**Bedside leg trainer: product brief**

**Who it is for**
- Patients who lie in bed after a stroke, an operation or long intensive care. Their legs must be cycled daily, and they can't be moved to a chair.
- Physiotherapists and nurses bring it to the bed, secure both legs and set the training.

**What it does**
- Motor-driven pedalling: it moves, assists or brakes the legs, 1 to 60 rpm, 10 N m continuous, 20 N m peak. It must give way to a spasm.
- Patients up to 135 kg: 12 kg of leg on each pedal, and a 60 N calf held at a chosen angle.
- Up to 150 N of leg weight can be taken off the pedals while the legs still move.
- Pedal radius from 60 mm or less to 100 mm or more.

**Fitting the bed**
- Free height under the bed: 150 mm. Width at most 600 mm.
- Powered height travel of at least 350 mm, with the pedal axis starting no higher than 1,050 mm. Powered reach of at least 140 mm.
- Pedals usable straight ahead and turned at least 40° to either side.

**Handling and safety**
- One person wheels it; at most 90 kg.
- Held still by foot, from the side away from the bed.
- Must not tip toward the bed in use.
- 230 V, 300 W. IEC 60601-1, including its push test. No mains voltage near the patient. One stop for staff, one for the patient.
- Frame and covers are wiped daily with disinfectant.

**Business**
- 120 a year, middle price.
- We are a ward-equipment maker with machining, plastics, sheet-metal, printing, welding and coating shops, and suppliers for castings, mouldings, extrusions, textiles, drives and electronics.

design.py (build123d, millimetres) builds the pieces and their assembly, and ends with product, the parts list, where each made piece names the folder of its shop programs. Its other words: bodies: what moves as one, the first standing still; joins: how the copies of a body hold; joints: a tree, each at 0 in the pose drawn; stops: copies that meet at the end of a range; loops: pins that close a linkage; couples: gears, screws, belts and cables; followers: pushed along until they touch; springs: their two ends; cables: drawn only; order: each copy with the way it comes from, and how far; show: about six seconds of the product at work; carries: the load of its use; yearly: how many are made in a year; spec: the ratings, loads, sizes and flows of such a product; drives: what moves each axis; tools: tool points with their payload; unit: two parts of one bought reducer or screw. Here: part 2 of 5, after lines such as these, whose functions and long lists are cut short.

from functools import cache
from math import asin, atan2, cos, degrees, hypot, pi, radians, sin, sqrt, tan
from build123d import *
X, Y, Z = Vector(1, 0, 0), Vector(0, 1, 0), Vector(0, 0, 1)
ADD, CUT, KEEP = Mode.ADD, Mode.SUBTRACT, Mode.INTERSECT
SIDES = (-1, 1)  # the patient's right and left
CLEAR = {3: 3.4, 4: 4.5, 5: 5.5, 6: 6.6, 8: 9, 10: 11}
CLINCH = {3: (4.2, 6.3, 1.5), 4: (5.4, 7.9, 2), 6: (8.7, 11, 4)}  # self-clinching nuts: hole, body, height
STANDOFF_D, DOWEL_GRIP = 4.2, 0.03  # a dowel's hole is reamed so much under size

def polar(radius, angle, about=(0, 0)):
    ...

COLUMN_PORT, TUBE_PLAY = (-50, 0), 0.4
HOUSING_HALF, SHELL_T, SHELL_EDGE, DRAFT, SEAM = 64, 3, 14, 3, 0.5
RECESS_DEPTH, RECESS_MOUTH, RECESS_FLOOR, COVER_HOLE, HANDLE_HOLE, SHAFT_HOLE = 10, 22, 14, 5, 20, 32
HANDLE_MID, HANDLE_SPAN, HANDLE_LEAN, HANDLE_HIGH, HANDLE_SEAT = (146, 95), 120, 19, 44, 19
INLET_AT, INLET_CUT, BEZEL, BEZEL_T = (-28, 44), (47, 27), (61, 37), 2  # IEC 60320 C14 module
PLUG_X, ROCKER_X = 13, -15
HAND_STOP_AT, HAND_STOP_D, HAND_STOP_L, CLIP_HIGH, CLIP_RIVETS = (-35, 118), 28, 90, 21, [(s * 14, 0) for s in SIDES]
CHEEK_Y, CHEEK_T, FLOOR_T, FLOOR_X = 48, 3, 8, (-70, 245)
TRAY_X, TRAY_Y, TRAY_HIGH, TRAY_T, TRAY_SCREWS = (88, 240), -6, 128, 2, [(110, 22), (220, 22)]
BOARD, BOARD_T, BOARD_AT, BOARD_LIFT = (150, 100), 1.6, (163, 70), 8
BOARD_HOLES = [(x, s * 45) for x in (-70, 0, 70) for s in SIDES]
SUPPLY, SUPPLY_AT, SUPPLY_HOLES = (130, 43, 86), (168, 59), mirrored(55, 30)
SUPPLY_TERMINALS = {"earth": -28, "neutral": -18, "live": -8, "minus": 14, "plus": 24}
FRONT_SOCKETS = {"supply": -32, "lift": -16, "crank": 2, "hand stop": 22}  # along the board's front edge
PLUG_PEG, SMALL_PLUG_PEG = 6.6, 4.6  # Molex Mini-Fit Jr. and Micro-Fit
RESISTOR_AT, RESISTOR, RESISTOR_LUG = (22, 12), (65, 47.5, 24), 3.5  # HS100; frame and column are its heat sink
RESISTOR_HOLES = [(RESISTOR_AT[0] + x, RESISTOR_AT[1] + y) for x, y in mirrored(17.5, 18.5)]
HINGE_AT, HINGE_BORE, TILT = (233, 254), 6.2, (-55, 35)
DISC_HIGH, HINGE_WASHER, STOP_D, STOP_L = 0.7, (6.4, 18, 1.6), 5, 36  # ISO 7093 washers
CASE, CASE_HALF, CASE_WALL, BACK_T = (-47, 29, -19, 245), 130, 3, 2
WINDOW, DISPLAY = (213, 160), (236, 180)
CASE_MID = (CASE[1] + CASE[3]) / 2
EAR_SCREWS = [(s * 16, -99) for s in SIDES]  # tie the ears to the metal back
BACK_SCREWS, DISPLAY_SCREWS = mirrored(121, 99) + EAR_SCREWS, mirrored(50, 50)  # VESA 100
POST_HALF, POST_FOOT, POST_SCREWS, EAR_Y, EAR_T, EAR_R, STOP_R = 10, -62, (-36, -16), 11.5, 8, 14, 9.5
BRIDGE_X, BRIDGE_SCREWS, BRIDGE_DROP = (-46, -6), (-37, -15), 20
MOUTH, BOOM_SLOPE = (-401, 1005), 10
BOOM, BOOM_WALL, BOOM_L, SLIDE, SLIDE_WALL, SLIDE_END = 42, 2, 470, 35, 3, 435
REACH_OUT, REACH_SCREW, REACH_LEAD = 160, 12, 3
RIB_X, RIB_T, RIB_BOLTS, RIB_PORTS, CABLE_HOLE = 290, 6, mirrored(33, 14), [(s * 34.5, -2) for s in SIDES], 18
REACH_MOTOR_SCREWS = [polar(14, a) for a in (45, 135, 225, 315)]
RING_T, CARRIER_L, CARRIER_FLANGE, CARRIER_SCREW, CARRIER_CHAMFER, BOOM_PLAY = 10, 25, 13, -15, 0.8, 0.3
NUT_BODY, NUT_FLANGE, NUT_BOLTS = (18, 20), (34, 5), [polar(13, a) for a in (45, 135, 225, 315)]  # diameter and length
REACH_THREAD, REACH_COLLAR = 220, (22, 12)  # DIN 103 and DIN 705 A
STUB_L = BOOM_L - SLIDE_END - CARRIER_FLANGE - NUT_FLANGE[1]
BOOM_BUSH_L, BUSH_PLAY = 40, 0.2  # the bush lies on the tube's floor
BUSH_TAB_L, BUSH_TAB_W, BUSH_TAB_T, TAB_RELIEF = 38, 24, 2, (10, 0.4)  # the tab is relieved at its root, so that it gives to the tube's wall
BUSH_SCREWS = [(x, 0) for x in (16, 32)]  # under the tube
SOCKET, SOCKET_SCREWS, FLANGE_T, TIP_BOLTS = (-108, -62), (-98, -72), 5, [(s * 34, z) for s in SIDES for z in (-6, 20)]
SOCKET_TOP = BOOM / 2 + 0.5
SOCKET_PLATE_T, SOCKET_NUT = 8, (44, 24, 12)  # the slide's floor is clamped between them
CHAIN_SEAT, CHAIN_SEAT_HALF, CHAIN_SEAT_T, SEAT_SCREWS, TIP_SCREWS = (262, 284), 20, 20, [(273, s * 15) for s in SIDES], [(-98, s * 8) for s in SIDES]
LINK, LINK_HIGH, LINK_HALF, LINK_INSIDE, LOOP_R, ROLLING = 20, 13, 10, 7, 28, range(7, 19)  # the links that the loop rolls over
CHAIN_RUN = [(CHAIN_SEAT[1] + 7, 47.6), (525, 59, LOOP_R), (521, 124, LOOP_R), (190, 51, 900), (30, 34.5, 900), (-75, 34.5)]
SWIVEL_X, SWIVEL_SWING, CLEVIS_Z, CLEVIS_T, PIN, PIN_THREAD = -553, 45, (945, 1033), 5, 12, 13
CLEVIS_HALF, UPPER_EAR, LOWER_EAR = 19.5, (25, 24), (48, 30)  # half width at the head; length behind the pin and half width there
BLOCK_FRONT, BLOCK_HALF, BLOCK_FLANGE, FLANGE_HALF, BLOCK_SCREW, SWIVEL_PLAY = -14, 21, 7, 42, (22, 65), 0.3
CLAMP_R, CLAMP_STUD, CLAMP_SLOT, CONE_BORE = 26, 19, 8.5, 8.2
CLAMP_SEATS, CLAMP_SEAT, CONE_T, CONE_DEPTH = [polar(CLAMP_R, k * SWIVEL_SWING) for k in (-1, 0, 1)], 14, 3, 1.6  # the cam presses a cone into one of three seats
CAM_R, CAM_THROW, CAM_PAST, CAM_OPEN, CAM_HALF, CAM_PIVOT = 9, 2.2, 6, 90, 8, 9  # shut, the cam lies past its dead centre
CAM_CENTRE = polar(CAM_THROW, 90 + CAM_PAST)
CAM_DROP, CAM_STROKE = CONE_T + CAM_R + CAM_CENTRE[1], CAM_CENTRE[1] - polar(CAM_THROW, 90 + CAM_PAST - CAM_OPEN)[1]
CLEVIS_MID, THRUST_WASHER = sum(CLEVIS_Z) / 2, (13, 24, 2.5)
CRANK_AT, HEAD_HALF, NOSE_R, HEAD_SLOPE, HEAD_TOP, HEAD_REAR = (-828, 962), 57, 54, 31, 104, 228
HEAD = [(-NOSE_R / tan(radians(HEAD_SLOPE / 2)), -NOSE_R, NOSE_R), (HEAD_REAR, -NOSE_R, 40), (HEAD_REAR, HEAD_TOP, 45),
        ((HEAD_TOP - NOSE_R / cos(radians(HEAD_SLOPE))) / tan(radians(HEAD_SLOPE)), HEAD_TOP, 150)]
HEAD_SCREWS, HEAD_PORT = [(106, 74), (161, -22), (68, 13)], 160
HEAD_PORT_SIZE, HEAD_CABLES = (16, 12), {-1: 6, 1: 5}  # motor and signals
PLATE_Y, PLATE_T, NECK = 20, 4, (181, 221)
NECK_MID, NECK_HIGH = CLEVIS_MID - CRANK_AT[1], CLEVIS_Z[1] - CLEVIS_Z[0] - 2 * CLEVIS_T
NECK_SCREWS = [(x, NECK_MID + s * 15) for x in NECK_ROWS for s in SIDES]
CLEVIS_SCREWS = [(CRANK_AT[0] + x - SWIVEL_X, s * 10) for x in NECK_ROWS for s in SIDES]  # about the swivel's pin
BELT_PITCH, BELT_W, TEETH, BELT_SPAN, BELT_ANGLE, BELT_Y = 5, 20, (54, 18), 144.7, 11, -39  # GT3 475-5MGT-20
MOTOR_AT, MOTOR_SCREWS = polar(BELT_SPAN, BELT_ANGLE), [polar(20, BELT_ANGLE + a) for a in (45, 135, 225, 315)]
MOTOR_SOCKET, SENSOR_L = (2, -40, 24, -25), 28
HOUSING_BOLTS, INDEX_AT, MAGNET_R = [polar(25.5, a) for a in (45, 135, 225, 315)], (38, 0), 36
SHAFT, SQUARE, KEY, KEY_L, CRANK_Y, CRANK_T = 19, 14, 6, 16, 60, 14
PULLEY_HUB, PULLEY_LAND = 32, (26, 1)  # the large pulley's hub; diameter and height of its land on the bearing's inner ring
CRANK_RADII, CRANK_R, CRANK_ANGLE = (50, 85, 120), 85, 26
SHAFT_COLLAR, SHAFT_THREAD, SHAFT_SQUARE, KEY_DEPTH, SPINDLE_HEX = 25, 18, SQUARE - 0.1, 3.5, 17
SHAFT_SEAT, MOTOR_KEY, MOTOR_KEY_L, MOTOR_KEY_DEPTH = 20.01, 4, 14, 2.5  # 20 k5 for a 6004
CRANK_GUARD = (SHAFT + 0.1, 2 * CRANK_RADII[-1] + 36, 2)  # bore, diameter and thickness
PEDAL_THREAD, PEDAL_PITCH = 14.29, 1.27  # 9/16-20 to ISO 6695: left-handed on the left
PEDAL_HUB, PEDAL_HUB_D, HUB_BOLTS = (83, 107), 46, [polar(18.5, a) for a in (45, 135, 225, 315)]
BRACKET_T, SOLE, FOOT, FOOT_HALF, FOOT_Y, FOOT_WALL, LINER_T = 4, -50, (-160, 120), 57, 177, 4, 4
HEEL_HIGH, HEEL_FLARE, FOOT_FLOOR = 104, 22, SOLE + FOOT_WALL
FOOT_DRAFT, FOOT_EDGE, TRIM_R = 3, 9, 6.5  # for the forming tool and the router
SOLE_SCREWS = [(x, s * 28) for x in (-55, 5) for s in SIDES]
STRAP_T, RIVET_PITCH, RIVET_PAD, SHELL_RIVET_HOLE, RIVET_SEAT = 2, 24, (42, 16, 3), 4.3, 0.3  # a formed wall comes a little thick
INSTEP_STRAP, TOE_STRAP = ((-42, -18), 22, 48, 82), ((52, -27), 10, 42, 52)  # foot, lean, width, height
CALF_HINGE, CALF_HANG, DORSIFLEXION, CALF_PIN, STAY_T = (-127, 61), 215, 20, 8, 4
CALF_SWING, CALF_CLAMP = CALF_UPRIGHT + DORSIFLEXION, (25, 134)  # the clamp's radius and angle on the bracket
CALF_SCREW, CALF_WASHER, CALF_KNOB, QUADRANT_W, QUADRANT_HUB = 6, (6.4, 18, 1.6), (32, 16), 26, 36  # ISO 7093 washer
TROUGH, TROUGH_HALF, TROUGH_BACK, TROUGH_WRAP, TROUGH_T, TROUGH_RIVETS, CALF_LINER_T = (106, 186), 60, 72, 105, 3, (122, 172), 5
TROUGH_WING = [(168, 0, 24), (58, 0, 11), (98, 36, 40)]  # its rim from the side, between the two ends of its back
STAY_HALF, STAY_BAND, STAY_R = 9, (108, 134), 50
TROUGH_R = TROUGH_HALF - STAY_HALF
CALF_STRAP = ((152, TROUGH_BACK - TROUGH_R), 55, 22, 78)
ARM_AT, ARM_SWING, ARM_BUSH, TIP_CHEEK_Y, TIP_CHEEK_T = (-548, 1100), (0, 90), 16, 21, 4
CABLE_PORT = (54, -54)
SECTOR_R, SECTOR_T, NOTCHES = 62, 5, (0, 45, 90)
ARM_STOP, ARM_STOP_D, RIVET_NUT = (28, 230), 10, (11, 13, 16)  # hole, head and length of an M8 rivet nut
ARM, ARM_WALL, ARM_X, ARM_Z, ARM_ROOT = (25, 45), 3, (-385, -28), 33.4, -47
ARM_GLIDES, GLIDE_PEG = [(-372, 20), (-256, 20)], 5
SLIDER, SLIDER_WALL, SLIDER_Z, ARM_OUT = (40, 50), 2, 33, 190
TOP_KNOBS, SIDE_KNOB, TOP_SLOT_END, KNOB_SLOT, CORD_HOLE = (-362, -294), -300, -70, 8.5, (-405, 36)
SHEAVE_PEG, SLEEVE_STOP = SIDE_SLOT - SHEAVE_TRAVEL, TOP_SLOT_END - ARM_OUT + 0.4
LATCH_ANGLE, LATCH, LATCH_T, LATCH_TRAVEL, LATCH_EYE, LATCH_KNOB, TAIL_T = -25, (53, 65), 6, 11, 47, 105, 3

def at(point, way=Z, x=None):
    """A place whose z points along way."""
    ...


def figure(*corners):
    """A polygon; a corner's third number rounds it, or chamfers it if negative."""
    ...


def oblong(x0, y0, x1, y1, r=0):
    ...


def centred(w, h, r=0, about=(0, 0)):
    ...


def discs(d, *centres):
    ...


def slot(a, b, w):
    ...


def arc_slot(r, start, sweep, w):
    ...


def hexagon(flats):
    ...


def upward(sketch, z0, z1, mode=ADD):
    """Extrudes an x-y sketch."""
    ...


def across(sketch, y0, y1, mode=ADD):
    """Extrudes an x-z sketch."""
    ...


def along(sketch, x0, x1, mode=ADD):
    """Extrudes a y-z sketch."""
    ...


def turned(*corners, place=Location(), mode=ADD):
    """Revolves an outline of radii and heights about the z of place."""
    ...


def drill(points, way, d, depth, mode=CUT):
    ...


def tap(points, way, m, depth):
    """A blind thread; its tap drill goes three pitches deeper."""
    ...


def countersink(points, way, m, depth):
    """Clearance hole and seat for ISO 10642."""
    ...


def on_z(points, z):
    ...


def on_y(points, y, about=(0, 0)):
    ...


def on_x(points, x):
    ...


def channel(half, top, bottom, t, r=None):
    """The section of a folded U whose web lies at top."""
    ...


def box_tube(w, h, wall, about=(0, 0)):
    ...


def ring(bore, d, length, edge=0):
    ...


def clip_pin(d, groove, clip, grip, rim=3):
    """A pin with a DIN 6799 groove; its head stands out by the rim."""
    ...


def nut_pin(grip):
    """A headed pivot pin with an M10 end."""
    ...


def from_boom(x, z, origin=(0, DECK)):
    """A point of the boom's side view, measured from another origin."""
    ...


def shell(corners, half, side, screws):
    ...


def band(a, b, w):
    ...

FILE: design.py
def make_chain_seat():
    with BuildPart() as part:
        upward(oblong(CHAIN_SEAT[0], -CHAIN_SEAT_HALF, CHAIN_SEAT[1], CHAIN_SEAT_HALF), 0, CHAIN_SEAT_T)
        drill(on_z(SEAT_SCREWS, 0), Z, 4, CHAIN_SEAT_T)
    return part.part


def make_handle_spacer():
    return ring(CLEAR[6], 18, HOUSING_HALF + 0.5 - CHEEK_Y - CHEEK_T, 0.4)


def make_handle():
    ends = [(s * HANDLE_SPAN / 2, 0, 0) for s in SIDES]
    with BuildPart() as part:
        for end in ends:
            turned((0, 0), (19, 0, 1), (17, HANDLE_HIGH - 12, 30), (14.5, HANDLE_HIGH, 6), (0, HANDLE_HIGH), place=Location(end))
        along(discs(21, (0, HANDLE_HIGH - 13)), -HANDLE_SPAN / 2, HANDLE_SPAN / 2)
        drill(ends, Z, CLEAR[6], HANDLE_HIGH)
        drill([(x, y, HANDLE_SEAT) for x, y, _ in ends], Z, 13, HANDLE_HIGH)
    return part.part


def make_inlet_bezel():
    with BuildPart() as part:
        upward(centred(*BEZEL, 5), 0, BEZEL_T)
        upward(centred(INLET_CUT[0] + 0.4, INLET_CUT[1] + 0.4, 3), 0, BEZEL_T, CUT)
        upward(centred(18, INLET_CUT[1] + 2), 0, BEZEL_T, CUT)
    return part.part


def make_inlet():
    grip, half = BEZEL_T + SHELL_T, INLET_CUT[1] / 2
    with BuildPart() as part:
        upward(centred(*INLET_CUT, 3), -32, 0)
        upward(centred(INLET_CUT[0] + 4, INLET_CUT[1] + 3, 2), 0, 2.5)
        for s in SIDES:
            along(figure((s * half, -grip), (s * (half + 0.8), -grip), (s * half, -grip - 6)), -8, 8)
        upward(centred(16, 22, 2, (PLUG_X, 0)), -15, 2.5, CUT)
        upward(centred(10, 15, 0, (ROCKER_X, 0)), 0, 2.5, CUT)
    return part.part


def make_rocker():
    with BuildPart() as part:
        along(figure((-7.5, 0), (7.5, 0), (7.5, 3.5), (0, 4), (-7.5, 7)), -5, 5)
    return part.part


def make_cord_plug():
    with BuildPart() as part:
        upward(centred(16, 22, 2), -17.5, 0)
        upward(centred(21, 27, 6), 0, 24)
        fillet(part.edges().group_by(Axis.Z)[-1], 4)
        turned((0, 10), (6.5, 10), (4.5, 34), (0, 34), place=at((0, 0, 15), -Y))
    return part.part


def make_wall_plug():  # CEE 7/7
    with BuildPart() as part:
        turned((0, 0), (18, 0), (18, 18), (12, 30, 8), (6, 48), (4.5, 62), (0, 62))
        drill([(s * 9.5, 0, 0) for s in SIDES], -Z, 4.8, 19, ADD)
    return part.part


def make_stop_button():
    with BuildPart() as part:
        turned((0, -42), (10.5, -42), (10.5, -16), (11, -16), (11, 0), (15, 0), (15, 8), (9, 8), (9, 15), (20, 15, 1), (20, 26, 8), (0, 26))
    return part.part


def make_stop_nut():
    return ring(22, 29, 6, 0.5)


def make_hand_stop():  # the patient holds it while the crank runs
    r, half = HAND_STOP_D / 2, HAND_STOP_L / 2
    with BuildPart() as part:
        turned((0, -half), (5, -half), (r, 14 - half, 6), (r, half - 16), (8, half - 16), (8, half - 10), (r + 1, half - 10, 1), (r + 1, half, 6), (0, half))
    return part.part


def make_hand_stop_clip():
    with BuildPart() as part:
        upward(centred(40, 22, 4), 0, 3)
        upward(centred(16, 14), 0, CLIP_HIGH)
        along(discs(HAND_STOP_D + 5, (0, CLIP_HIGH)), -8, 8)
        along(discs(HAND_STOP_D, (0, CLIP_HIGH)), -8, 8, CUT)
        upward(centred(16, 2 * HAND_STOP_D), CLIP_HIGH + 7, CLIP_HIGH + HAND_STOP_D, CUT)
        drill(on_z(CLIP_RIVETS, 0), Z, 4.2, 3)
    return part.part


def make_cord_gland():
    with BuildPart() as part:
        turned((0, -9), (6, -9), (6, 0), (7.2, 0), (7.2, 18, 3), (0, 18))
        upward(hexagon(15), 0, 5)
        drill([(0, 0, -9)], Z, 4, 27)
    return part.part


def make_gland_nut():
    with BuildPart() as part:
        upward(hexagon(17), 0, 5)
        drill([(0, 0, 0)], Z, 12, 5)
    return part.part


def make_tray():  # its top is a drip roof over the supply and its terminals
    t, face, eave = TRAY_T, TRAY_Y + TRAY_T, CHEEK_Y - 5
    with BuildPart() as part:
        along(figure((eave, TRAY_HIGH), (TRAY_Y, TRAY_HIGH, 2 * t), (TRAY_Y, FLOOR_T, 2 * t), (36, FLOOR_T), (36, FLOOR_T + t), (face, FLOOR_T + t, t), (face, TRAY_HIGH - t, t),
                     (eave, TRAY_HIGH - t)), *TRAY_X)
        drill(on_y(BOARD_HOLES, face, BOARD_AT), -Y, STANDOFF_D, t)
        drill(on_y(SUPPLY_HOLES, face, SUPPLY_AT), -Y, CLEAR[3], t)
        drill(on_z(TRAY_SCREWS, FLOOR_T), Z, CLINCH[4][0], t)
    return part.part


def make_controller_board():
    with BuildPart() as part:
        upward(centred(*BOARD), 0, BOARD_T)
        drill(on_z(BOARD_HOLES, 0), Z, 3.2, BOARD_T)
        pegs = [(PLUG_PEG, FRONT_SOCKETS["supply"]), (SMALL_PLUG_PEG, FRONT_SOCKETS["lift"]), *[(PLUG_PEG, FRONT_SOCKETS["crank"] + s * 4.2) for s in SIDES]]
        drill([(x - BOARD[0] / 2, y, 0) for x, y in pegs], Z, 3, BOARD_T)
    return part.part


def make_supply():
    with BuildPart() as part:
        across(centred(SUPPLY[0], SUPPLY[2], 2), 0, SUPPLY[1])
        across(oblong(-SUPPLY[0] / 2, -35, 14 - SUPPLY[0] / 2, 35), 22, SUPPLY[1], CUT)
        for z in SUPPLY_TERMINALS.values():
            across(oblong(-SUPPLY[0] / 2, z - 4, 14 - SUPPLY[0] / 2, z + 4), 22, 32)
        for k in range(-3, 5):
            across(slot((11 * k, -28), (11 * k, 28), 4), SUPPLY[1] - 1, SUPPLY[1], CUT)
        drill(on_y(SUPPLY_HOLES, 0), Y, 3, 6)
    return part.part


def make_resistor():
    (length, width, high), (x, y) = RESISTOR, RESISTOR_AT
    with BuildPart() as part:
        upward(centred(length, width, 2, RESISTOR_AT), 0, RESISTOR_LUG)
        along(figure((y - 13, 0), (y + 13, 0), (y + 13, high, 5), (y - 13, high, 5)), x - length / 2, x + length / 2)
        drill(on_z(RESISTOR_HOLES, 0), Z, 4.4, RESISTOR_LUG)
    return part.part


def make_earth_tag():
    with BuildPart() as part:
        upward(discs(9), 0, 1)
        upward(oblong(0, -2.5, 16, 2.5), 0, 1)
        along(discs(4.6, (0, 2.3)), 8, 16)
        drill([(0, 0, 0)], Z, 4.3, 1)
    return part.part


# Screen

def make_post_bridge():
    with BuildPart() as part:
        along(channel(CHEEK_Y, POST_FOOT, POST_FOOT - BRIDGE_DROP - 9, CHEEK_T), *BRIDGE_X)
        drill([(x, 0, POST_FOOT) for x in POST_SCREWS], -Z, CLEAR[6], CHEEK_T)
        drill([(x, -CHEEK_Y, POST_FOOT - BRIDGE_DROP) for x in BRIDGE_SCREWS], Y, CLINCH[4][0], 2 * CHEEK_Y)
    return part.part


STOP_PIN, HINGE_HALF = polar(STOP_R, 225), EAR_Y + EAR_T + HINGE_WASHER[2]


def make_screen_post():
    with BuildPart() as part:
        across(figure((-44, POST_FOOT), (-8, POST_FOOT), (-8, -17, 6), (13, -11, 9), (13, 13, 12), (-9, 13, 9), (-26, -14, 20), (-26, -42, 6), (-44, -46)), -POST_HALF, POST_HALF)
        drill([(0, -POST_HALF, 0)], Y, HINGE_BORE, 2 * POST_HALF)
        drill(on_y([STOP_PIN], -POST_HALF), Y, STOP_D - DOWEL_GRIP, 2 * POST_HALF)
        tap([(x, 0, POST_FOOT) for x in POST_SCREWS], Z, 6, 11)
    return part.part


def make_friction_disc():  # the stop pin keeps it from turning
    with BuildPart() as part:
        across(discs(2 * EAR_R), 0, EAR_Y - POST_HALF)
        drill([(0, 0, 0)], Y, CLEAR[6], EAR_Y)
        drill(on_y([STOP_PIN], 0), Y, STOP_D + 0.3, EAR_Y)
    return part.part


def make_disc_spring():  # drawn pressed flat
    return ring(6.2, 12.5, DISC_HIGH)


def make_screen_case():
    x0, z0, x1, z1 = CASE
    middle, w = (0, CASE_MID), CASE_WALL
    with BuildPart() as part:
        along(oblong(-CASE_HALF, z0, CASE_HALF, z1, 9), x0, x1 + BACK_T)
        fillet(part.edges().group_by(Axis.X)[0], 2.5)
        along(oblong(w - CASE_HALF, z0 + w, CASE_HALF - w, z1 - w, 9 - w), x0 + w, x1 + BACK_T, CUT)
        along(centred(*WINDOW, 1, middle), x0, x0 + w, CUT)
        for y, z in BACK_SCREWS:
            along(centred(13, 13, 5, (y, z + CASE_MID)), x0 + w, x1)
        for y, z in EAR_SCREWS:
            along(oblong(y - 6.5, z0 + w, y + 6.5, z + CASE_MID), x0 + w, x1)
        drill([(x1, y, z + CASE_MID) for y, z in BACK_SCREWS], -X, 2.3, 12)
        for s in SIDES:
            across(figure((x0 + 9, z0 + 1), polar(EAR_R - 0.2, 215), polar(EAR_R - 0.2, 50), (x1 + BACK_T, z0 + 1)), s * EAR_Y, s * (EAR_Y + EAR_T))
            across(discs(2 * EAR_R), s * EAR_Y, s * (EAR_Y + EAR_T))
        drill([(0, -CASE_HALF, 0)], Y, CLEAR[6], 2 * CASE_HALF)
        across(arc_slot(STOP_R, 225 + TILT[0], TILT[1] - TILT[0], STOP_D + 0.3), -STOP_L / 2 - 0.4, EAR_Y + EAR_T, CUT)
        upward(centred(9, 17, 2, (x0 + 13, 0)), z0, z0 + w, CUT)  # passes the lead's plug
    return part.part


def make_screen_back():
    play = CASE_WALL + 0.4
    with BuildPart() as part:
        along(centred(2 * (CASE_HALF - play), CASE[3] - CASE[1] - 2 * play, 9 - play), 0, BACK_T)
        drill(on_x(BACK_SCREWS, 0), X, CLEAR[3], BACK_T)
        drill(on_x(DISPLAY_SCREWS, 0), X, CLEAR[4], BACK_T)
        for k in range(-3, 4):
            along(slot((12 * k, 66), (12 * k, 86), 4), 0, BACK_T, CUT)
    return part.part


def make_display():
    depth = CASE[2] - CASE[0] - CASE_WALL - 0.5
    with BuildPart() as part:
        along(centred(*DISPLAY, 3), -depth, 0)
        drill(on_x(DISPLAY_SCREWS, 0), -X, 4, 8)
    return part.part


# Boom

def make_boom_bush():  # screwed on by a tab, so that a worn one is changed; the screws end in the tube's wall, clear of the slide
    bore = BOOM - 2 * BOOM_WALL - BUSH_PLAY
    with BuildPart() as part:
        along(centred(BOOM, BOOM, BOOM_WALL + 2), -2, 0)
        along(centred(BUSH_TAB_W, BUSH_TAB_T, about=(0, -(BOOM + BUSH_TAB_T) / 2)), -2, BUSH_TAB_L)
        chamfer(part.edges().group_by(Axis.X)[-1].sort_by(Axis.Z)[-1], 1)
        along(centred(BUSH_TAB_W, 2 * TAB_RELIEF[1], about=(0, -BOOM / 2)), 0, TAB_RELIEF[0], CUT)
        along(centred(bore, bore, 2.2, (0, -BUSH_PLAY / 2)), 0, BOOM_BUSH_L)
        along(centred(SLIDE + BOOM_PLAY + 0.2, SLIDE + BOOM_PLAY + 0.2, SLIDE_WALL + 2), -2, BOOM_BUSH_L, CUT)
        chamfer(part.edges().group_by(Axis.X)[-1], 0.4)
        drill(on_z(BUSH_SCREWS, -BOOM / 2 - BUSH_TAB_T), Z, 3.2, BOOM / 2)
    return part.part


def make_boom_slide():
    with BuildPart() as part:
        along(box_tube(SLIDE, SLIDE, SLIDE_WALL), SOCKET[0], SLIDE_END)
        drill([(x, 0, -SLIDE / 2) for x in SOCKET_SCREWS], Z, CLEAR[8], SLIDE_WALL)
        countersink([(sum(SOCKET) / 2, 0, -SLIDE / 2)], Z, 4, SLIDE_WALL)
        for s in SIDES:
            countersink([(SLIDE_END + CARRIER_SCREW, s * SLIDE / 2, 0)], Y * -s, 4, SLIDE_WALL)
    return part.part


NUT_SQUARE = SLIDE - 2 * SLIDE_WALL - TUBE_PLAY


def make_glide_ring():
    outside = BOOM - 2 * BOOM_WALL - BOOM_PLAY
    with BuildPart() as part:
        along(centred(outside, outside, 2.5), 0, RING_T)
        along(centred(NUT_SQUARE + 0.1, NUT_SQUARE + 0.1, 2), 0, RING_T, CUT)
    return part.part


def make_nut_carrier():  # plugs the slide's end, carries the glide ring and takes the flanged nut
    with BuildPart() as part:
        along(centred(NUT_SQUARE, NUT_SQUARE, 2.5), -CARRIER_L, RING_T)
        chamfer(part.edges().group_by(Axis.X)[0], CARRIER_CHAMFER)
        along(centred(SLIDE, SLIDE, 4), RING_T, CARRIER_FLANGE)
        drill([(CARRIER_FLANGE, 0, 0)], -X, REACH_SCREW + 1, CARRIER_L + CARRIER_FLANGE)
        drill([(CARRIER_FLANGE, 0, 0)], -X, NUT_BODY[0], NUT_BODY[1] + 1)
        tap(on_x(NUT_BOLTS, CARRIER_FLANGE), -X, 4, 9)
        drill([(CARRIER_SCREW, -NUT_SQUARE / 2, 0)], Y, 4, NUT_SQUARE)
    return part.part


def make_reach_nut():
    bore, body, flange = REACH_SCREW / 2 + 0.05, NUT_BODY[0] / 2 - 0.1, NUT_FLANGE[0] / 2
    with BuildPart() as part:
        turned((bore, -NUT_BODY[1]), (body, -NUT_BODY[1], -0.5), (body, 0), (flange, 0), (flange, NUT_FLANGE[1]), (bore, NUT_FLANGE[1]))
        drill(on_z(NUT_BOLTS, 0), Z, CLEAR[4], NUT_FLANGE[1])
    return part.part


def make_reach_spindle():  # the gearhead's output shaft is the lead screw
    r = REACH_SCREW / 2
    with BuildPart() as part:
        turned((0, 11.9), (8, 11.9), (8, 8), (6, 8), (6, -0.1), (8, -0.1), (8, -STUB_L, -0.3), (r, -STUB_L), (r, -STUB_L - REACH_THREAD, -1.5), (0, -STUB_L - REACH_THREAD))
    return part.part


def make_reach_collar():  # the boom's outer stop
    with BuildPart() as part:
        add(ring(REACH_SCREW, *REACH_COLLAR, 0.5))
        drill([(0, 0, REACH_COLLAR[1] / 2)], X, 6, REACH_COLLAR[0])
    return part.part


def make_reach_motor():
    with BuildPart() as part:
        turned((0, 0), (11, 0), (11, RIB_T), (18, RIB_T), (18, 42), (17, 42), (17, 98, -1), (0, 98))
        turned((0, 12), (8.05, 12), (8.05, 7.9), (6.05, 7.9), (6.05, 0), (0, 0), mode=CUT)
        drill(on_z(REACH_MOTOR_SCREWS, RIB_T), Z, 3, 7)
    return part.part


def make_motor_plate():
    with BuildPart() as part:
        along(centred(82, 48, 6), 0, RIB_T)
        drill([(0, 0, 0)], X, 22.3, RIB_T)
        drill(on_x(RIB_BOLTS, 0), X, CLEAR[5], RIB_T)
        drill(on_x(REACH_MOTOR_SCREWS, 0), X, CLEAR[3], RIB_T)
    return part.part


@cache
def chain_pins():
    """The cable chain's pins, a pitch apart along its run."""
    with BuildLine(Plane.XZ) as line:
        FilletPolyline(*[c[:2] for c in CHAIN_RUN], radius=[c[2] for c in CHAIN_RUN[1:-1]])
    pins = [line.wire() @ 0]
    for point in line.wire().positions([k / 2000 for k in range(2001)]):
        if (point - pins[-1]).length >= LINK:
            pins.append(pins[-1] + (point - pins[-1]).normalized() * LINK)
    return pins


def link_plates(spans, outer):
    """The links' sides, each from its pin to beyond the link's middle: the outer plates have eyes, the inner ones studs."""
    step = (LINK_INSIDE + LINK_HALF) / 2
    point = lambda a, b, far: tuple(a + (b - a).normalized() * far)[::2]
    with BuildSketch() as roots:
        add([band(point(a, b, 7), point(a, b, LINK - 7), LINK_HIGH) for a, b in spans])
    with BuildSketch() as plates:
        add([band(point(a, b, 0), point(a, b, 7), LINK_HIGH) for a, b in spans])
        add(discs(LINK_HIGH, *[point(a, b, 0) for a, b in spans]))
    for s in SIDES:
        across(roots.sketch, s * LINK_INSIDE, s * LINK_HALF)
        across(plates.sketch, *((s * step, s * LINK_HALF) if outer else (s * LINK_INSIDE, s * (step - 0.1))))
        across(discs(4.2, point(*spans[-1], 0)) if outer else discs(4, *[point(a, b, 0) for a, b in spans]), s * (step - 0.1), s * LINK_HALF, CUT if outer else ADD)
    if outer:
        with BuildSketch() as bars:
            add(roots.sketch)
            add([band(point(a, b, 6), point(a, b, LINK - 6), LINK_HIGH - 3) for a, b in spans], mode=CUT)
        across(bars.sketch, -LINK_INSIDE, LINK_INSIDE)


def chain_links(pins):
    link_plates(list(zip(pins, pins[1:])), False)
    link_plates(list(zip(pins[1:], pins)), True)


def make_chain_link():
    with BuildPart() as part:
        chain_links([Vector(0, 0, 0), X * LINK])
    return part.part


def make_chain_anchor():  # with the links that lie still as one piece
    seat, pins = BOOM / 2 + CHAIN_SEAT_T, chain_pins()[:ROLLING.start]
    with BuildPart() as part:
        upward(oblong(CHAIN_SEAT[0], -CHAIN_SEAT_HALF, CHAIN_SEAT[1], CHAIN_SEAT_HALF, 2), seat, seat + 2)
        link_plates(list(zip(pins, pins[1:])), False)
        link_plates(list(zip(pins, [pins[0] - X * LINK, *pins])), True)
        drill(on_z(SEAT_SCREWS, seat), Z, CLEAR[4], 2)
    return part.part


def make_chain_run():  # the links that stay straight as one piece
    with BuildPart() as part:
        chain_links(chain_pins()[ROLLING.stop - 1:])
    return part.part


def make_chain_end():
    pin = chain_pins()[-1]
    with BuildPart() as part:
        upward(oblong(SOCKET[0] + 4, -13, pin.X - 7, 13, 2), SOCKET_TOP, SOCKET_TOP + 7.5)
        link_plates([(pin, pin - X)], False)
        drill(on_z(TIP_SCREWS, SOCKET_TOP), Z, CLEAR[3], 7.5)
        drill(on_z(TIP_SCREWS, SOCKET_TOP + 3), Z, 6.5, 4.5)
    return part.part


# Tip bracket and swivel

def make_tip_socket():
    with BuildPart() as part:
        along(box_tube(BOOM, BOOM, SLIDE_WALL, (0, SOCKET_TOP - BOOM / 2)), *SOCKET)
        drill([(x, 0, SOCKET_TOP - BOOM) for x in SOCKET_SCREWS], Z, CLEAR[8], SLIDE_WALL)
        drill(on_z(TIP_SCREWS, SOCKET_TOP), -Z, 3, SLIDE_WALL)
    return part.part


def make_socket_plate():
    with BuildPart() as part:
        upward(oblong(SOCKET[0], -TIP_CHEEK_Y, SOCKET[1], TIP_CHEEK_Y), -SOCKET_PLATE_T, 0)
        drill([(x, 0, 0) for x in SOCKET_SCREWS], -Z, CLEAR[8], SOCKET_PLATE_T)
    return part.part


def make_socket_nut():
    with BuildPart() as part:
        upward(centred(*SOCKET_NUT[:2], 3, (sum(SOCKET) / 2, 0)), 0, SOCKET_NUT[2])
        drill([(x, 0, 0) for x in SOCKET_SCREWS], Z, 8, SOCKET_NUT[2])
        drill([(sum(SOCKET) / 2, 0, 0)], Z, 4, SOCKET_NUT[2])
    return part.part


def make_tip_flange():
    with BuildPart() as part:
        along(oblong(-FLANGE_HALF, -31, FLANGE_HALF, 38, 4), -FLANGE_T, 0)
        drill(on_x(TIP_BOLTS, 0), -X, CLEAR[5], FLANGE_T)
    return part.part


def latch_slit():
    return band(polar(LATCH[0] - 0.05, LATCH_ANGLE), polar(LATCH[1] + LATCH_TRAVEL + 0.05, LATCH_ANGLE), LATCH_T + 0.5)


def tip_cheek():
    low = [from_boom(x, z, ARM_AT) for x, z in ((SOCKET[0], 50), (SOCKET[0], -33), (SOCKET[1], -33), (SOCKET[1], 37))]
    with BuildPart() as part:
        across(figure((-31, -59, 3), (low[0][0], -62), low[1], (*low[2], 5), low[3], (75, -6, 45), (44, 33, 50), (-33, 36, 30)), 0, TIP_CHEEK_T)
        across(latch_slit(), 0, TIP_CHEEK_T, CUT)
        drill([(0, 0, 0)], Y, PIN, TIP_CHEEK_T)
        drill(on_y([polar(*ARM_STOP)], 0), Y, ARM_STOP_D - DOWEL_GRIP, TIP_CHEEK_T)
    return part.part


def make_tip_cheek_right():
    return tip_cheek()


def make_tip_cheek_left():
    with BuildPart() as part:
        add(tip_cheek())
        drill(on_y([CABLE_PORT], 0), Y, CABLE_HOLE, TIP_CHEEK_T)
    return part.part


SWIVEL_GRIP, ARM_GRIP = CLEVIS_Z[1] - CLEVIS_Z[0], 2 * (TIP_CHEEK_Y + TIP_CHEEK_T)
BLOCK_Z, BLOCK_HIGH = CLEVIS_Z[0] + CLEVIS_T, NECK_HIGH - THRUST_WASHER[2] - SWIVEL_PLAY


def clevis_ear(rear, wide, corner):
    """About the pin; its tongue is screwed to the neck inside the head."""
    front, shell_face = (CRANK_AT[0] + x - SWIVEL_X for x in (NECK[0], HEAD_REAR))
    half = [(front, CLEVIS_HALF, 3), (shell_face + 8, CLEVIS_HALF, 30), (-10, wide, 30), (rear, wide, corner)]
    upward(figure(*[(x, -y, r) for x, y, r in half], *reversed(half)), 0, CLEVIS_T)
    drill([(0, 0, 0)], Z, PIN, CLEVIS_T)
    drill(on_z(CLEVIS_SCREWS, 0), Z, CLEAR[6], CLEVIS_T)


def make_upper_ear():
    with BuildPart() as part:
        clevis_ear(*UPPER_EAR, UPPER_EAR[1] - 1)
    return part.part


def make_lower_ear():
    """The ends of its slot are the swivel's stops."""
    with BuildPart() as part:
        clevis_ear(*LOWER_EAR, 12)
        upward(arc_slot(CLAMP_R, 0.5 - SWIVEL_SWING, 2 * SWIVEL_SWING - 1, CLAMP_SLOT), 0, CLEVIS_T, CUT)
        with Locations(*on_z(CLAMP_SEATS, 0)):
            Cone(CLAMP_SEAT / 2, CLAMP_SEAT / 2 - CLEVIS_T, CLEVIS_T, align=(Align.CENTER, Align.CENTER, Align.MIN), mode=CUT)
    return part.part


def make_swivel_pin():
    return nut_pin(SWIVEL_GRIP - 0.2)


def make_swivel_block():
    """Flat-faced; its back lies square to the boom, and a wing on each side takes the flange's bolts."""
    origin, back, slope = (SWIVEL_X, BLOCK_Z), SOCKET[0] - FLANGE_T, radians(BOOM_SLOPE)
    x0, z0 = from_boom(back, 0, origin)
    rear = lambda z, inward=0: (x0 - (z - z0) * tan(slope) - inward / cos(slope), z)
    with BuildPart() as part:
        across(figure((BLOCK_FRONT, 0, -1), rear(0), rear(BLOCK_HIGH), (BLOCK_FRONT, BLOCK_HIGH, -1)), -BLOCK_HALF, BLOCK_HALF)
        across(figure(rear(0, BLOCK_FLANGE), rear(0), rear(BLOCK_HIGH), rear(BLOCK_HIGH, BLOCK_FLANGE)), -FLANGE_HALF, FLANGE_HALF)
        drill([(0, 0, 0)], Z, PIN, BLOCK_HIGH)
        tap([(CLAMP_R, 0, 0)], Z, 8, CLAMP_STUD - CLEVIS_T + 2)
        tap(on_y([BLOCK_SCREW], -BLOCK_HALF), Y, 5, 10)
        drill([p for y, z in TIP_BOLTS for p in on_y([from_boom(back, z, origin)], y)], -Vector(cos(slope), 0, sin(slope)), 5, BLOCK_FLANGE)
    return part.part

def make_clamp_cone():
    r, skirt = CLAMP_SEAT / 2, CONE_T / 2
    with BuildPart() as part:
        turned((CONE_BORE / 2, -CONE_T), (r + skirt, -CONE_T), (r + skirt, -skirt), (r - CONE_DEPTH, CONE_DEPTH), (CONE_BORE / 2, CONE_DEPTH))
    return part.part


def make_cam_stud():  # about the lever's pivot
    with BuildPart() as part:
        turned((0, CAM_DROP + CLAMP_STUD), (4, CAM_DROP + CLAMP_STUD, -0.6), (4, 0), (0, 0))
        across(discs(CAM_PIVOT - 0.1), -CAM_HALF, CAM_HALF)
    return part.part


def make_cam_lever():
    """About its pivot. The ends of the slot in its head meet the stud, shut and open."""
    with BuildPart() as part:
        across(discs(2 * CAM_R, CAM_CENTRE), -CAM_HALF, CAM_HALF)
        across(figure((-1, -4), (10, -14, 15), (14, -42, 6), (30, -42, 7), (26, -11, 25), (5, 7)), -5, 5)
        across(oblong(-2 * CAM_R, -4, 4, 2 * CAM_R), -4.1, 4.1, CUT)
        drill([(0, -CAM_HALF, 0)], Y, CAM_PIVOT, 2 * CAM_HALF)
    return part.part


# Crank head

def head_notches():
    ears = [NECK_MID + s * (NECK_HIGH + CLEVIS_T) / 2 for s in SIDES]
    return [*[((HEAD_REAR - 12, z), (HEAD_REAR + 6, z), CLEVIS_T + 2, CLEVIS_HALF + 1.5) for z in ears],
            (*[(HEAD_PORT + s * HEAD_PORT_SIZE[0] / 2, HEAD_TOP - 2) for s in SIDES], 16, HEAD_PORT_SIZE[1] / 2)]


def head_shell(side):
    with BuildPart() as part:
        add(shell(HEAD, HEAD_HALF, side, HEAD_SCREWS))
        for a, b, w, depth in head_notches():
            across(band(a, b, w), -side, side * depth, CUT)
        drill([(0, side * HEAD_HALF, 0)], Y * -side, SHAFT_HOLE, SHELL_T)
    return part.part


def make_head_shell_right():
    return head_shell(-1)


def make_head_shell_left():
    return head_shell(1)


def make_head_grommet():  # the shells close in its groove and it grips both cables
    with BuildPart() as part:
        upward(centred(*HEAD_PORT_SIZE), -SHELL_T - 0.6, 0)
        for z in (0, -SHELL_T - 2.1):
            upward(centred(HEAD_PORT_SIZE[0] + 5, HEAD_PORT_SIZE[1] + 5, 3), z, z + 1.5)
        for s, d in HEAD_CABLES.items():
            drill([(-3.2 * s, 0, 1.5)], -Z, d, 10)
    return part.part


def make_neck():  # inside the head, between the side plates and between the ears
    with BuildPart() as part:
        across(oblong(NECK[0], NECK_MID - NECK_HIGH / 2, NECK[1], NECK_MID + NECK_HIGH / 2), -PLATE_Y, PLATE_Y)
        for s in SIDES:
            tap([(SWIVEL_X + x - CRANK_AT[0], y, NECK_MID + s * NECK_HIGH / 2) for x, y in CLEVIS_SCREWS], Z * -s, 6, 13)
            tap(on_y(NECK_SCREWS, s * PLATE_Y), Y * -s, 6, 14)
    return part.part


def side_plate():
    with BuildPart() as part:
        across(figure((-40, -42, 30), (195, -38, 15), (221, -8, 8), (221, 64, 8), (190, 82, 20), (96, 86, 20), (-40, 22, 30)), 0, PLATE_T)
        drill([(0, 0, 0)], Y, 37, PLATE_T)
        drill(on_y(HOUSING_BOLTS, 0), Y, CLEAR[4], PLATE_T)
        drill(on_y(NECK_SCREWS, 0), Y, CLEAR[6], PLATE_T)
        drill(on_y(HEAD_SCREWS, 0), Y, 4, PLATE_T)
    return part.part


def make_drive_plate():
    with BuildPart() as part:
        add(side_plate())
        for (x, z), w in [((0, 0), 24.4), *[(p, CLEAR[5]) for p in MOTOR_SCREWS]]:
            across(slot(*[polar(s * 1.5, BELT_ANGLE, (MOTOR_AT[0] + x, MOTOR_AT[1] + z)) for s in SIDES], w), 0, PLATE_T, CUT)
        drill(on_y([INDEX_AT], 0), Y, 8, PLATE_T)
    return part.part


def make_far_plate():
    with BuildPart() as part:
        add(side_plate())
        drill(on_y([MOTOR_AT], 0), Y, 58, PLATE_T)
        across(Location(MOTOR_AT, BELT_ANGLE) * oblong(MOTOR_SOCKET[0] - 2, 0, MOTOR_SOCKET[2] + 2, 2 - MOTOR_SOCKET[1], 3), 0, PLATE_T, CUT)
    return part.part


def make_bearing_housing():
    with BuildPart() as part:
        add(ring(42, 60, 2 * PLATE_Y, 0.5))
        drill(on_z(HOUSING_BOLTS, 0), Z, 3.3, 2 * PLATE_Y)
        drill(on_z(HOUSING_BOLTS, 0), Z, 4, 12)
        drill(on_z(HOUSING_BOLTS, 2 * PLATE_Y), -Z, 4, 12)
    return part.part


SHAFT_END, BEARING_Y = CRANK_Y + CRANK_T - 0.5, PLATE_Y - 12.05


def keyway():
    return slot((0, BELT_Y - (KEY_L - KEY) / 2), (0, BELT_Y + (KEY_L - KEY) / 2), KEY)


def make_crankshaft():
    r = SHAFT / 2 - 0.02
    half = [(SHAFT_COLLAR / 2, BEARING_Y), (SHAFT_SEAT / 2, BEARING_Y), (SHAFT_SEAT / 2, PLATE_Y - 1.5), (r, PLATE_Y - 0.5), (r, SHAFT_END, -0.5), (0, SHAFT_END)]
    with BuildPart() as part:
        turned(*half, *[(c[0], -c[1], *c[2:]) for c in reversed(half)])
        for s in SIDES:
            with BuildSketch() as flats:
                Circle(SHAFT)
                Rectangle(SHAFT_SQUARE, SHAFT_SQUARE, mode=CUT)
            upward(flats.sketch, s * (CRANK_Y - 0.5), s * SHAFT_END, CUT)
            tap([(0, 0, s * SHAFT_END)], Z * -s, 8, SHAFT_THREAD)
        along(keyway(), SHAFT / 2 - KEY_DEPTH, SHAFT, CUT)
    return part.part


def parallel_key(size, length):  # DIN 6885 A
    with BuildPart() as part:
        along(slot((0, (size - length) / 2), (0, (length - size) / 2), size), 0, size)
    return part.part


def make_key():
    return parallel_key(KEY, KEY_L)


def make_motor_key():
    return parallel_key(MOTOR_KEY, MOTOR_KEY_L)


PULLEY_FACE = -BELT_Y + BELT_W / 2 + 1
tip_radius = lambda teeth: teeth * BELT_PITCH / 2 / pi - 0.57


def toothed(teeth):
    with BuildSketch() as sketch:
        Circle(tip_radius(teeth))
        with PolarLocations(tip_radius(teeth) - 0.6, teeth):
            Circle(1.55, mode=CUT)
    return sketch.sketch


def make_large_pulley():
    inner = BELT_Y + BELT_W / 2 + 1
    with BuildPart() as part:
        upward(toothed(TEETH[0]), -PULLEY_FACE, inner)
        upward(discs(PULLEY_HUB), inner, -BEARING_Y - 12 - PULLEY_LAND[1])
        upward(discs(PULLEY_LAND[0]), inner, -BEARING_Y - 12)
        drill([(0, 0, -PULLEY_FACE)], Z, SHAFT, PULLEY_FACE)
        upward(oblong(0, -KEY / 2, SHAFT / 2 + 2.8, KEY / 2), -PULLEY_FACE, 0, CUT)
        drill([(MAGNET_R, 0, inner)], -Z, 6.1, 3)
    return part.part


def make_small_pulley():
    half = BELT_W / 2 + 0.5
    with BuildPart() as part:
        upward(toothed(TEETH[1]), -half, half)
        for s in SIDES:
            upward(discs(32), s * half, s * (half + 1))
        drill([(0, 0, -half - 1)], Z, 12, 2 * half + 2)
        upward(oblong(-7.8, -MOTOR_KEY / 2, 0, MOTOR_KEY / 2), -half - 1, half + 1, CUT)
        drill([(0, 0, 0)], X, 4, 16)
    return part.part


def belt_outline(more):
    big, small = (tip_radius(n) + more for n in TEETH)
    wrap = degrees(atan2(sqrt(BELT_SPAN ** 2 - (big - small) ** 2), big - small))
    end = (BELT_SPAN, 0)
    with BuildSketch() as sketch:
        with BuildLine():
            ThreePointArc(polar(big, wrap), (-big, 0), polar(big, -wrap))
            ThreePointArc(polar(small, wrap, end), (BELT_SPAN + small, 0), polar(small, -wrap, end))
            for s in SIDES:
                Line(polar(big, s * wrap), polar(small, s * wrap, end))
        make_face()
    return sketch.sketch


def make_belt():  # drawn without its teeth
    with BuildPart() as part:
        across(belt_outline(1.7), -BELT_W / 2, BELT_W / 2)
        across(belt_outline(0), -BELT_W / 2, BELT_W / 2, CUT)
    return part.part


def make_crank_motor():
    with BuildPart() as part:
        turned((0, 12), (8.05, 12), (8.05, 7.9), (6.05, 7.9), (6.05, -3), (12, -3), (12, 0), (26, 0, -0.5), (26, 45), (40, 45, -1), (40, 63, -2), (20, 63), (20, 69, -1), (0, 69))
        upward(oblong(*MOTOR_SOCKET, 2), 24, 46)
        drill(on_z([polar(20, a) for a in (45, 135, 225, 315)], 0), Z, 5, 10)
    return part.part


def make_crank_motor_shaft():
    end = PLATE_Y + BELT_Y - BELT_W / 2 - 1.5
    with BuildPart() as part:
        turned((0, 11.9), (8, 11.9), (8, 8), (6, 8), (6, end, -0.5), (0, end))
        add(Pos(MOTOR_KEY_DEPTH - MOTOR_KEY - 6, 0, PLATE_Y + BELT_Y) * make_motor_key(), mode=CUT)
    return part.part


def make_crank_collar():
    return ring(SHAFT + 0.1, 30, CRANK_Y - CRANK_GUARD[2] - PULLEY_FACE, 0.4)


def make_crank_sleeve():
    bore, length = SHAFT / 2 + 0.05, CRANK_Y - CRANK_GUARD[2] - BEARING_Y - 12
    with BuildPart() as part:
        turned((bore, 0, -0.4), (13, 0, -0.4), (13, 8), (15, 8), (15, length, -0.4), (bore, length, -0.4))
    return part.part


def make_crank_guard():  # covers the crank's sweep, so that no finger gets between crank and head
    return ring(*CRANK_GUARD)


def make_crank():
    with BuildPart() as part:
        upward(figure((-19, -19, 17), (CRANK_RADII[-1] + 15, -13, 12), (CRANK_RADII[-1] + 15, 13, 12), (-19, 19, 17)), 0, CRANK_T)
        upward(centred(SQUARE, SQUARE), 0, CRANK_T, CUT)
        drill([(r, 0, 0) for r in CRANK_RADII], Z, PEDAL_THREAD, CRANK_T)
    return part.part


def make_crank_left():  # tapped left-handed
    return make_crank()


COVER_POST = HEAD_HALF - RECESS_DEPTH - SHELL_T - PLATE_Y - PLATE_T


def make_cover_post():
    with BuildPart() as part:
        upward(hexagon(8), 0, COVER_POST)
        drill([(0, 0, 0)], -Z, 4, 5, ADD)
        drill([(0, 0, COVER_POST)], -Z, 4, 9)
    return part.part


def make_sensor():
    with BuildPart() as part:
        turned((0, 0), (4, 0, -0.4), (4, 24), (2.5, 24), (2.5, SENSOR_L), (0, SENSOR_L))
    return part.part


# Pedals

SPINDLE_FACE = CRANK_Y + CRANK_T
SPINDLE_SEAT = PEDAL_HUB[0] - SPINDLE_FACE, PEDAL_HUB[1] - SPINDLE_FACE


def make_pedal_spindle():
    a, b = SPINDLE_SEAT
    r = PEDAL_THREAD / 2
    with BuildPart() as part:
        turned((0, -13), (r, -13, -1), (r, -2.5), (r - 1, -2.5), (r - 1, 0), (11, 0), (11, a - 1), (8, a - 1), (8, a), (6, a), (6, b), (4.5, b), (4.5, b + 1.15),
               (6, b + 1.15), (6, b + 3, -0.6), (0, b + 3))
        upward(hexagon(SPINDLE_HEX), -13, b + 3, KEEP)
    return part.part


def make_pedal_spindle_left():  # threaded left-handed
    return make_pedal_spindle()


def make_pedal_hub():
    length = PEDAL_HUB[1] - PEDAL_HUB[0]
    seat = 13.995  # 28 K7 for a 6001
    with BuildPart() as part:
        turned((seat, 0, -0.4), (PEDAL_HUB_D / 2, 0, -1), (PEDAL_HUB_D / 2, length, -0.5), (seat, length, -0.4), (seat, length - 8), (12, length - 8), (12, 8), (seat, 8))
        tap(on_z(HUB_BOLTS, length), -Z, 4, 10)
    return part.part


def calf_clamp():
    return polar(*CALF_CLAMP, CALF_HINGE)


def foot_bracket(side):
    t, inner = BRACKET_T, PEDAL_HUB[1]
    under, toe = SOLE - t, 25
    with BuildPart() as part:
        along(figure((side * inner, SOLE + t), (side * inner, under, 2 * t), (side * (FOOT_Y + 46), under), (side * (FOOT_Y + 46), SOLE), (side * (inner + t), SOLE, t),
                     (side * (inner + t), SOLE + t)), -70, toe)
        across(figure((-70, SOLE + t), (toe, SOLE + t), (toe + 2, 14, 20), (-40, 68, 70), (-96, 88, 22), (-109, 70, 4), (-130, 94, 12), (-149, 96, 5),
                      (-172, 52, 15), (-70, SOLE + 5 * t, 8)), side * inner, side * (inner + t))
        drill([(0, side * inner, 0)], Y * side, 23, t)
        drill(on_y(HUB_BOLTS, side * inner), Y * side, CLEAR[4], t)
        drill(on_y([CALF_HINGE], side * inner), Y * side, CALF_PIN, t)
        drill(on_y([calf_clamp()], side * inner), Y * side, CALF_SCREW, t)
        drill([(x, side * FOOT_Y + y, SOLE) for x, y in SOLE_SCREWS], -Z, 4, t)
    return part.part


def make_foot_bracket_right():
    return foot_bracket(-1)


def make_foot_bracket_left():
    return foot_bracket(1)


def foot_half(z):
    return FOOT_HALF + (z - SOLE) * tan(radians(FOOT_DRAFT))


def foot_plan(z, inward=0):
    half = foot_half(z) - inward
    rear, front = FOOT[0] + inward - HEEL_FLARE * (z - SOLE) / HEEL_HIGH, FOOT[1] + half - FOOT_HALF
    return figure((rear, -half, half - 5), (front, -half, half - 13), (front, half, half - 13), (rear, half, half - 5))


def foot_body(inward=0, past=0):
    with BuildPart() as part:
        loft([Plane.XY.offset(z) * foot_plan(z, inward) for z in (SOLE + inward, SOLE + HEEL_HIGH + past)], ruled=True)
        fillet(part.edges().group_by(Axis.Z)[0], FOOT_EDGE - inward)
    return part.part


def foot_side(more=5):
    """The side view up to the rim, where the shell is trimmed."""
    rear, front = FOOT[0] - HEEL_FLARE, FOOT[1] + 1
    return figure((rear - more, SOLE - more), (front + more, SOLE - more), (front + more, -38), (front, -38), (100, -37, 20), (70, -17, 30), (30, -12), (-34, 0, 60),
                  (-116, 54, 20), (rear, 43), (rear - more, 43))


def heel_window(more=5):
    rear = FOOT[0] - HEEL_FLARE - more
    return figure((rear, SOLE + FOOT_EDGE), (-115, SOLE + FOOT_EDGE, TRIM_R), (-142, -8, 15), (rear, -8 - (rear + 142) * tan(radians(6))))


def strap_place(strap):
    (x, z), lean = strap[:2]
    return Location((x, 0, z), (0, lean, 0))


def strap_rivets(strap):
    return [tuple((strap_place(strap) * Pos(s * RIVET_PITCH / 2, 0, 0)).position)[::2] for s in SIDES]


def strap_rivet_place(x, side, z):
    """Square to the drafted wall, and centred halfway through wall and webbing."""
    middle = (FOOT_WALL + STRAP_T) / 2
    return at((x, side * (foot_half(z) - middle), z), Y * side - Z * tan(radians(FOOT_DRAFT))) * Pos(0, 0, middle + RIVET_SEAT)


def make_foot_shell():
    wide = FOOT_HALF + 5
    with BuildPart() as part:
        add(foot_body())
        add(foot_body(FOOT_WALL), mode=CUT)
        across(foot_side(), -wide, wide, KEEP)
        across(heel_window(), -wide, wide, CUT)
        countersink(on_z(SOLE_SCREWS, FOOT_FLOOR), -Z, 4, FOOT_WALL)
        drill(on_y(strap_rivets(INSTEP_STRAP) + strap_rivets(TOE_STRAP), -wide), Y, SHELL_RIVET_HOLE, 2 * wide)
    return part.part


def make_sole_liner():
    with BuildPart() as part:
        upward(foot_plan(FOOT_FLOOR, FOOT_EDGE), 0, LINER_T)
    return part.part


def strap(size, half, flap, rivets=(-RIVET_PITCH / 2, RIVET_PITCH / 2)):
    """One half of a hook-and-loop strap, half wide inside; its origin lies between the rivets. The short half ends on the crown.
    The flap is riveted on the other side, closes over it and ends in a tab, by which it is drawn tight or torn open."""
    (width, high), t = size[2:], STRAP_T
    r = min(high - 22, half - 6)
    tab, end = high - r - 3, r - half - t
    if flap:
        section = figure((-half - t, -8), (-half - t, high, r), (half + 2 * t, high, r), (half + 2 * t, tab), (half + t, tab), (half + t, high - t, r - t), (-half, high - t, r - t), (-half, -8))
    else:
        section = figure((half + t, -8), (half + t, high - t, r - t), (end, high - t), (end, high - 2 * t), (half, high - 2 * t, r - 2 * t), (half, -8))
    with BuildPart() as part:
        along(section, -width / 2, width / 2)
        drill([(x, -half - t, 0) for x in rivets], Y, 4.1, 2 * (half + t))
    return part.part


def strap_half(size):
    return foot_half(size[0][1]) - FOOT_WALL - STRAP_T


def make_instep_strap():
    return strap(INSTEP_STRAP, strap_half(INSTEP_STRAP), False)


def make_instep_flap():
    return strap(INSTEP_STRAP, strap_half(INSTEP_STRAP), True)


def make_toe_strap():
    return strap(TOE_STRAP, strap_half(TOE_STRAP), False)


def make_toe_flap():
    return strap(TOE_STRAP, strap_half(TOE_STRAP), True)


def make_calf_strap():  # on one rivet a side, so that it finds its own way round the shin
    return strap(CALF_STRAP, TROUGH_HALF, False, [0])


def make_calf_flap():
    return strap(CALF_STRAP, TROUGH_HALF, True, [0])


def make_rivet_pad():  # covers a strap's rivets toward the foot
    with BuildPart() as part:
        upward(centred(*RIVET_PAD[:2], 5), 0, RIVET_PAD[2])
    return part.part


STAY_Y, CALF_GRIP = PEDAL_HUB[1], STAY_T + BRACKET_T + 0.4


def calf_stay(side):
    """A slotted quadrant on the bracket, a narrow arm, a band rolled round the cuff, and a finger along its back."""
    t, back, (low, high) = STAY_T, TROUGH_BACK, STAY_BAND
    near, far, shoulder = side * (STAY_Y - t), side * STAY_Y, back - STAY_R - 2
    root, inner, outer = (side * y for y in (STAY_Y + STAY_R + 2, FOOT_Y - STAY_HALF, FOOT_Y + STAY_HALF))
    with BuildPart() as part:
        across(arc_slot(CALF_CLAMP[0], CALF_CLAMP[1] - CALF_HANG, CALF_SWING, QUADRANT_W), near, far)
        across(discs(QUADRANT_HUB), near, far)
        across(figure((20, -29), (50, -5, 30), (high, -5, 14), (high, shoulder), (50, shoulder, 20), (20, 31)), near, far)
        along(figure((near, shoulder), (near, back + t, STAY_R + t), (root, back + t), (root, back), (far, back, STAY_R), (far, shoulder)), low, high)
        upward(figure((low, root), (high, root), (high, inner, 6), (TROUGH[1] - 2, inner, STAY_HALF - 1), (TROUGH[1] - 2, outer, STAY_HALF - 1), (low, outer, STAY_HALF - 1)), back, back + t)
        drill([(0, near, 0)], Y * side, CALF_PIN, t)
        across(arc_slot(CALF_CLAMP[0], CALF_CLAMP[1] - CALF_HANG + 0.5, CALF_SWING - 1, CALF_SCREW + 0.5), near, far, CUT)
        drill([(x, side * FOOT_Y, back) for x in TROUGH_RIVETS], Z, 4.1, t)
    return part.part


def make_calf_stay_right():
    return calf_stay(-1)


def make_calf_stay_left():
    return calf_stay(1)


def make_calf_pin():
    return clip_pin(CALF_PIN, 6, 0.7, CALF_GRIP, 1.5)


def make_calf_knob():
    r, high = CALF_KNOB[0] / 2, CALF_KNOB[1]
    with BuildPart() as part:
        turned((CALF_SCREW / 2, 0), (7, 0, -0.5), (7, 7, 1.5), (r, 7, 2), (r, high, 4), (CALF_SCREW / 2, high))
        upward(discs(11, *[polar(r + 3.5, 360 * k / 7) for k in range(7)]), 6, high, CUT)
    return part.part


def trough(inward, t):
    """A layer of the round cuff, so far inside its outer face. Its wings sweep toward the ankle."""
    r, back, axis = TROUGH_R - inward, TROUGH_BACK - inward, TROUGH_BACK - TROUGH_R
    with BuildLine(Plane.YZ) as curve:
        Line((-STAY_HALF, back), (STAY_HALF, back))
        for s in SIDES:
            CenterArc((s * STAY_HALF, axis), r, 90, -s * TROUGH_WRAP)
    with BuildPart(mode=Mode.PRIVATE) as outline:
        across(figure((TROUGH[0], TROUGH_BACK + 1), (TROUGH[1], TROUGH_BACK + 1), *TROUGH_WING), -TROUGH_HALF - 1, TROUGH_HALF + 1)
    with BuildPart(mode=Mode.PRIVATE) as part:
        for edge in curve.line.edges():
            skin = (Face.extrude(edge, X * 2 * TROUGH[1]) & outline.part).faces()[0]
            thicken(skin, t if skin.normal_at().Z < 0 else -t)
    return part.part


def make_calf_trough():
    with BuildPart() as part:
        add(trough(0, TROUGH_T))
        drill([(x, 0, TROUGH_BACK) for x in TROUGH_RIVETS], -Z, 4.1, TROUGH_T)
        drill(on_y([CALF_STRAP[0]], -TROUGH_HALF - 1), Y, 4.1, 2 * TROUGH_HALF + 2)
    return part.part


def make_calf_liner():  # closed-cell foam with a wipeable skin, over all the rivets
    return trough(TROUGH_T, CALF_LINER_T)


# Sling arm

SECTOR_Y = ARM[0] / 2 + SECTOR_T


def make_sector():
    root, under = ARM_ROOT, SLIDER_Z - SLIDER[1] / 2 - 1
    with BuildPart() as part:
        with BuildSketch() as outline:
            with BuildLine():
                CenterArc((0, 0), SECTOR_R, -100, 190)
                Polyline((0, SECTOR_R), (root, ARM_Z + ARM[1] / 2), (root, under), (-72, under), (-58, -3), (-36, -42), polar(SECTOR_R, -100))
            make_face()
        across(outline.sketch, 0, SECTOR_T)
        for notch in NOTCHES:
            across(band(polar(LATCH[0] - 0.5, LATCH_ANGLE + notch), polar(SECTOR_R + 1, LATCH_ANGLE + notch), LATCH_T + 0.6), 0, SECTOR_T, CUT)
        across(arc_slot(ARM_STOP[0], ARM_STOP[1] + ARM_SWING[0] + 0.5, ARM_SWING[1] - ARM_SWING[0] - 1, ARM_STOP_D + 0.6), 0, SECTOR_T, CUT)
        drill([(0, 0, 0)], Y, ARM_BUSH, SECTOR_T)
    return part.part


def knob_seats():
    return [at((x, 0, ARM_Z + ARM[1] / 2)) for x in TOP_KNOBS]


def rivet_nut_section(bore, length):
    hole, head = RIVET_NUT[:2]
    return (bore / 2, 0), (head / 2, 0), (hole / 2, (hole - head) / 2), (hole / 2, -length), (bore / 2, -length)


def make_arm_tube():
    with BuildPart() as part:
        along(box_tube(*ARM, ARM_WALL, (0, ARM_Z)), *ARM_X)
        for seat in knob_seats():
            turned(*rivet_nut_section(0, ARM_WALL + 1), place=seat, mode=CUT)
        drill([(SLEEVE_STOP, 0, ARM_Z + ARM[1] / 2)], -Z, 4, ARM_WALL)
        drill(on_y(ARM_GLIDES, -ARM[0] / 2), Y, GLIDE_PEG, ARM[0])
    return part.part


def make_arm_glide():  # keeps the way of the sheave's nut free between tube and sleeve
    high, r = (SLIDER[0] - ARM[0]) / 2 - SLIDER_WALL - 0.3, GLIDE_PEG / 2 + 0.08
    with BuildPart() as part:
        turned((0, -ARM_WALL), (r, -ARM_WALL, -0.5), (r, 0), (4, 0), (4, high, -1), (0, high))
    return part.part


def make_arm_plug():
    with BuildPart() as part:
        along(centred(ARM[0] - 2 * ARM_WALL + 0.8, ARM[1] - 2 * ARM_WALL + 0.8, 2.4, (0, ARM_Z)), ARM_X[1] - 14, ARM_X[1] - 2)
        chamfer(part.edges().group_by(Axis.X)[0], 1.5)
    return part.part


def make_rivet_nut():  # drawn without the bulge that setting gives it
    with BuildPart() as part:
        turned(*rivet_nut_section(8, RIVET_NUT[2]))
    return part.part


def make_arm_bush():
    bore, seat, flange = PIN / 2 + 0.01, ARM_BUSH / 2 + 0.02, SECTOR_Y - TIP_CHEEK_Y + 0.5
    with BuildPart() as part:
        turned((bore, flange, -0.3), (12, flange, -0.3), (12, 0), (seat, 0), (seat, 7, -0.4), (bore, 7, -0.3))
    return part.part


def make_arm_pin():
    return nut_pin(ARM_GRIP - 0.2)
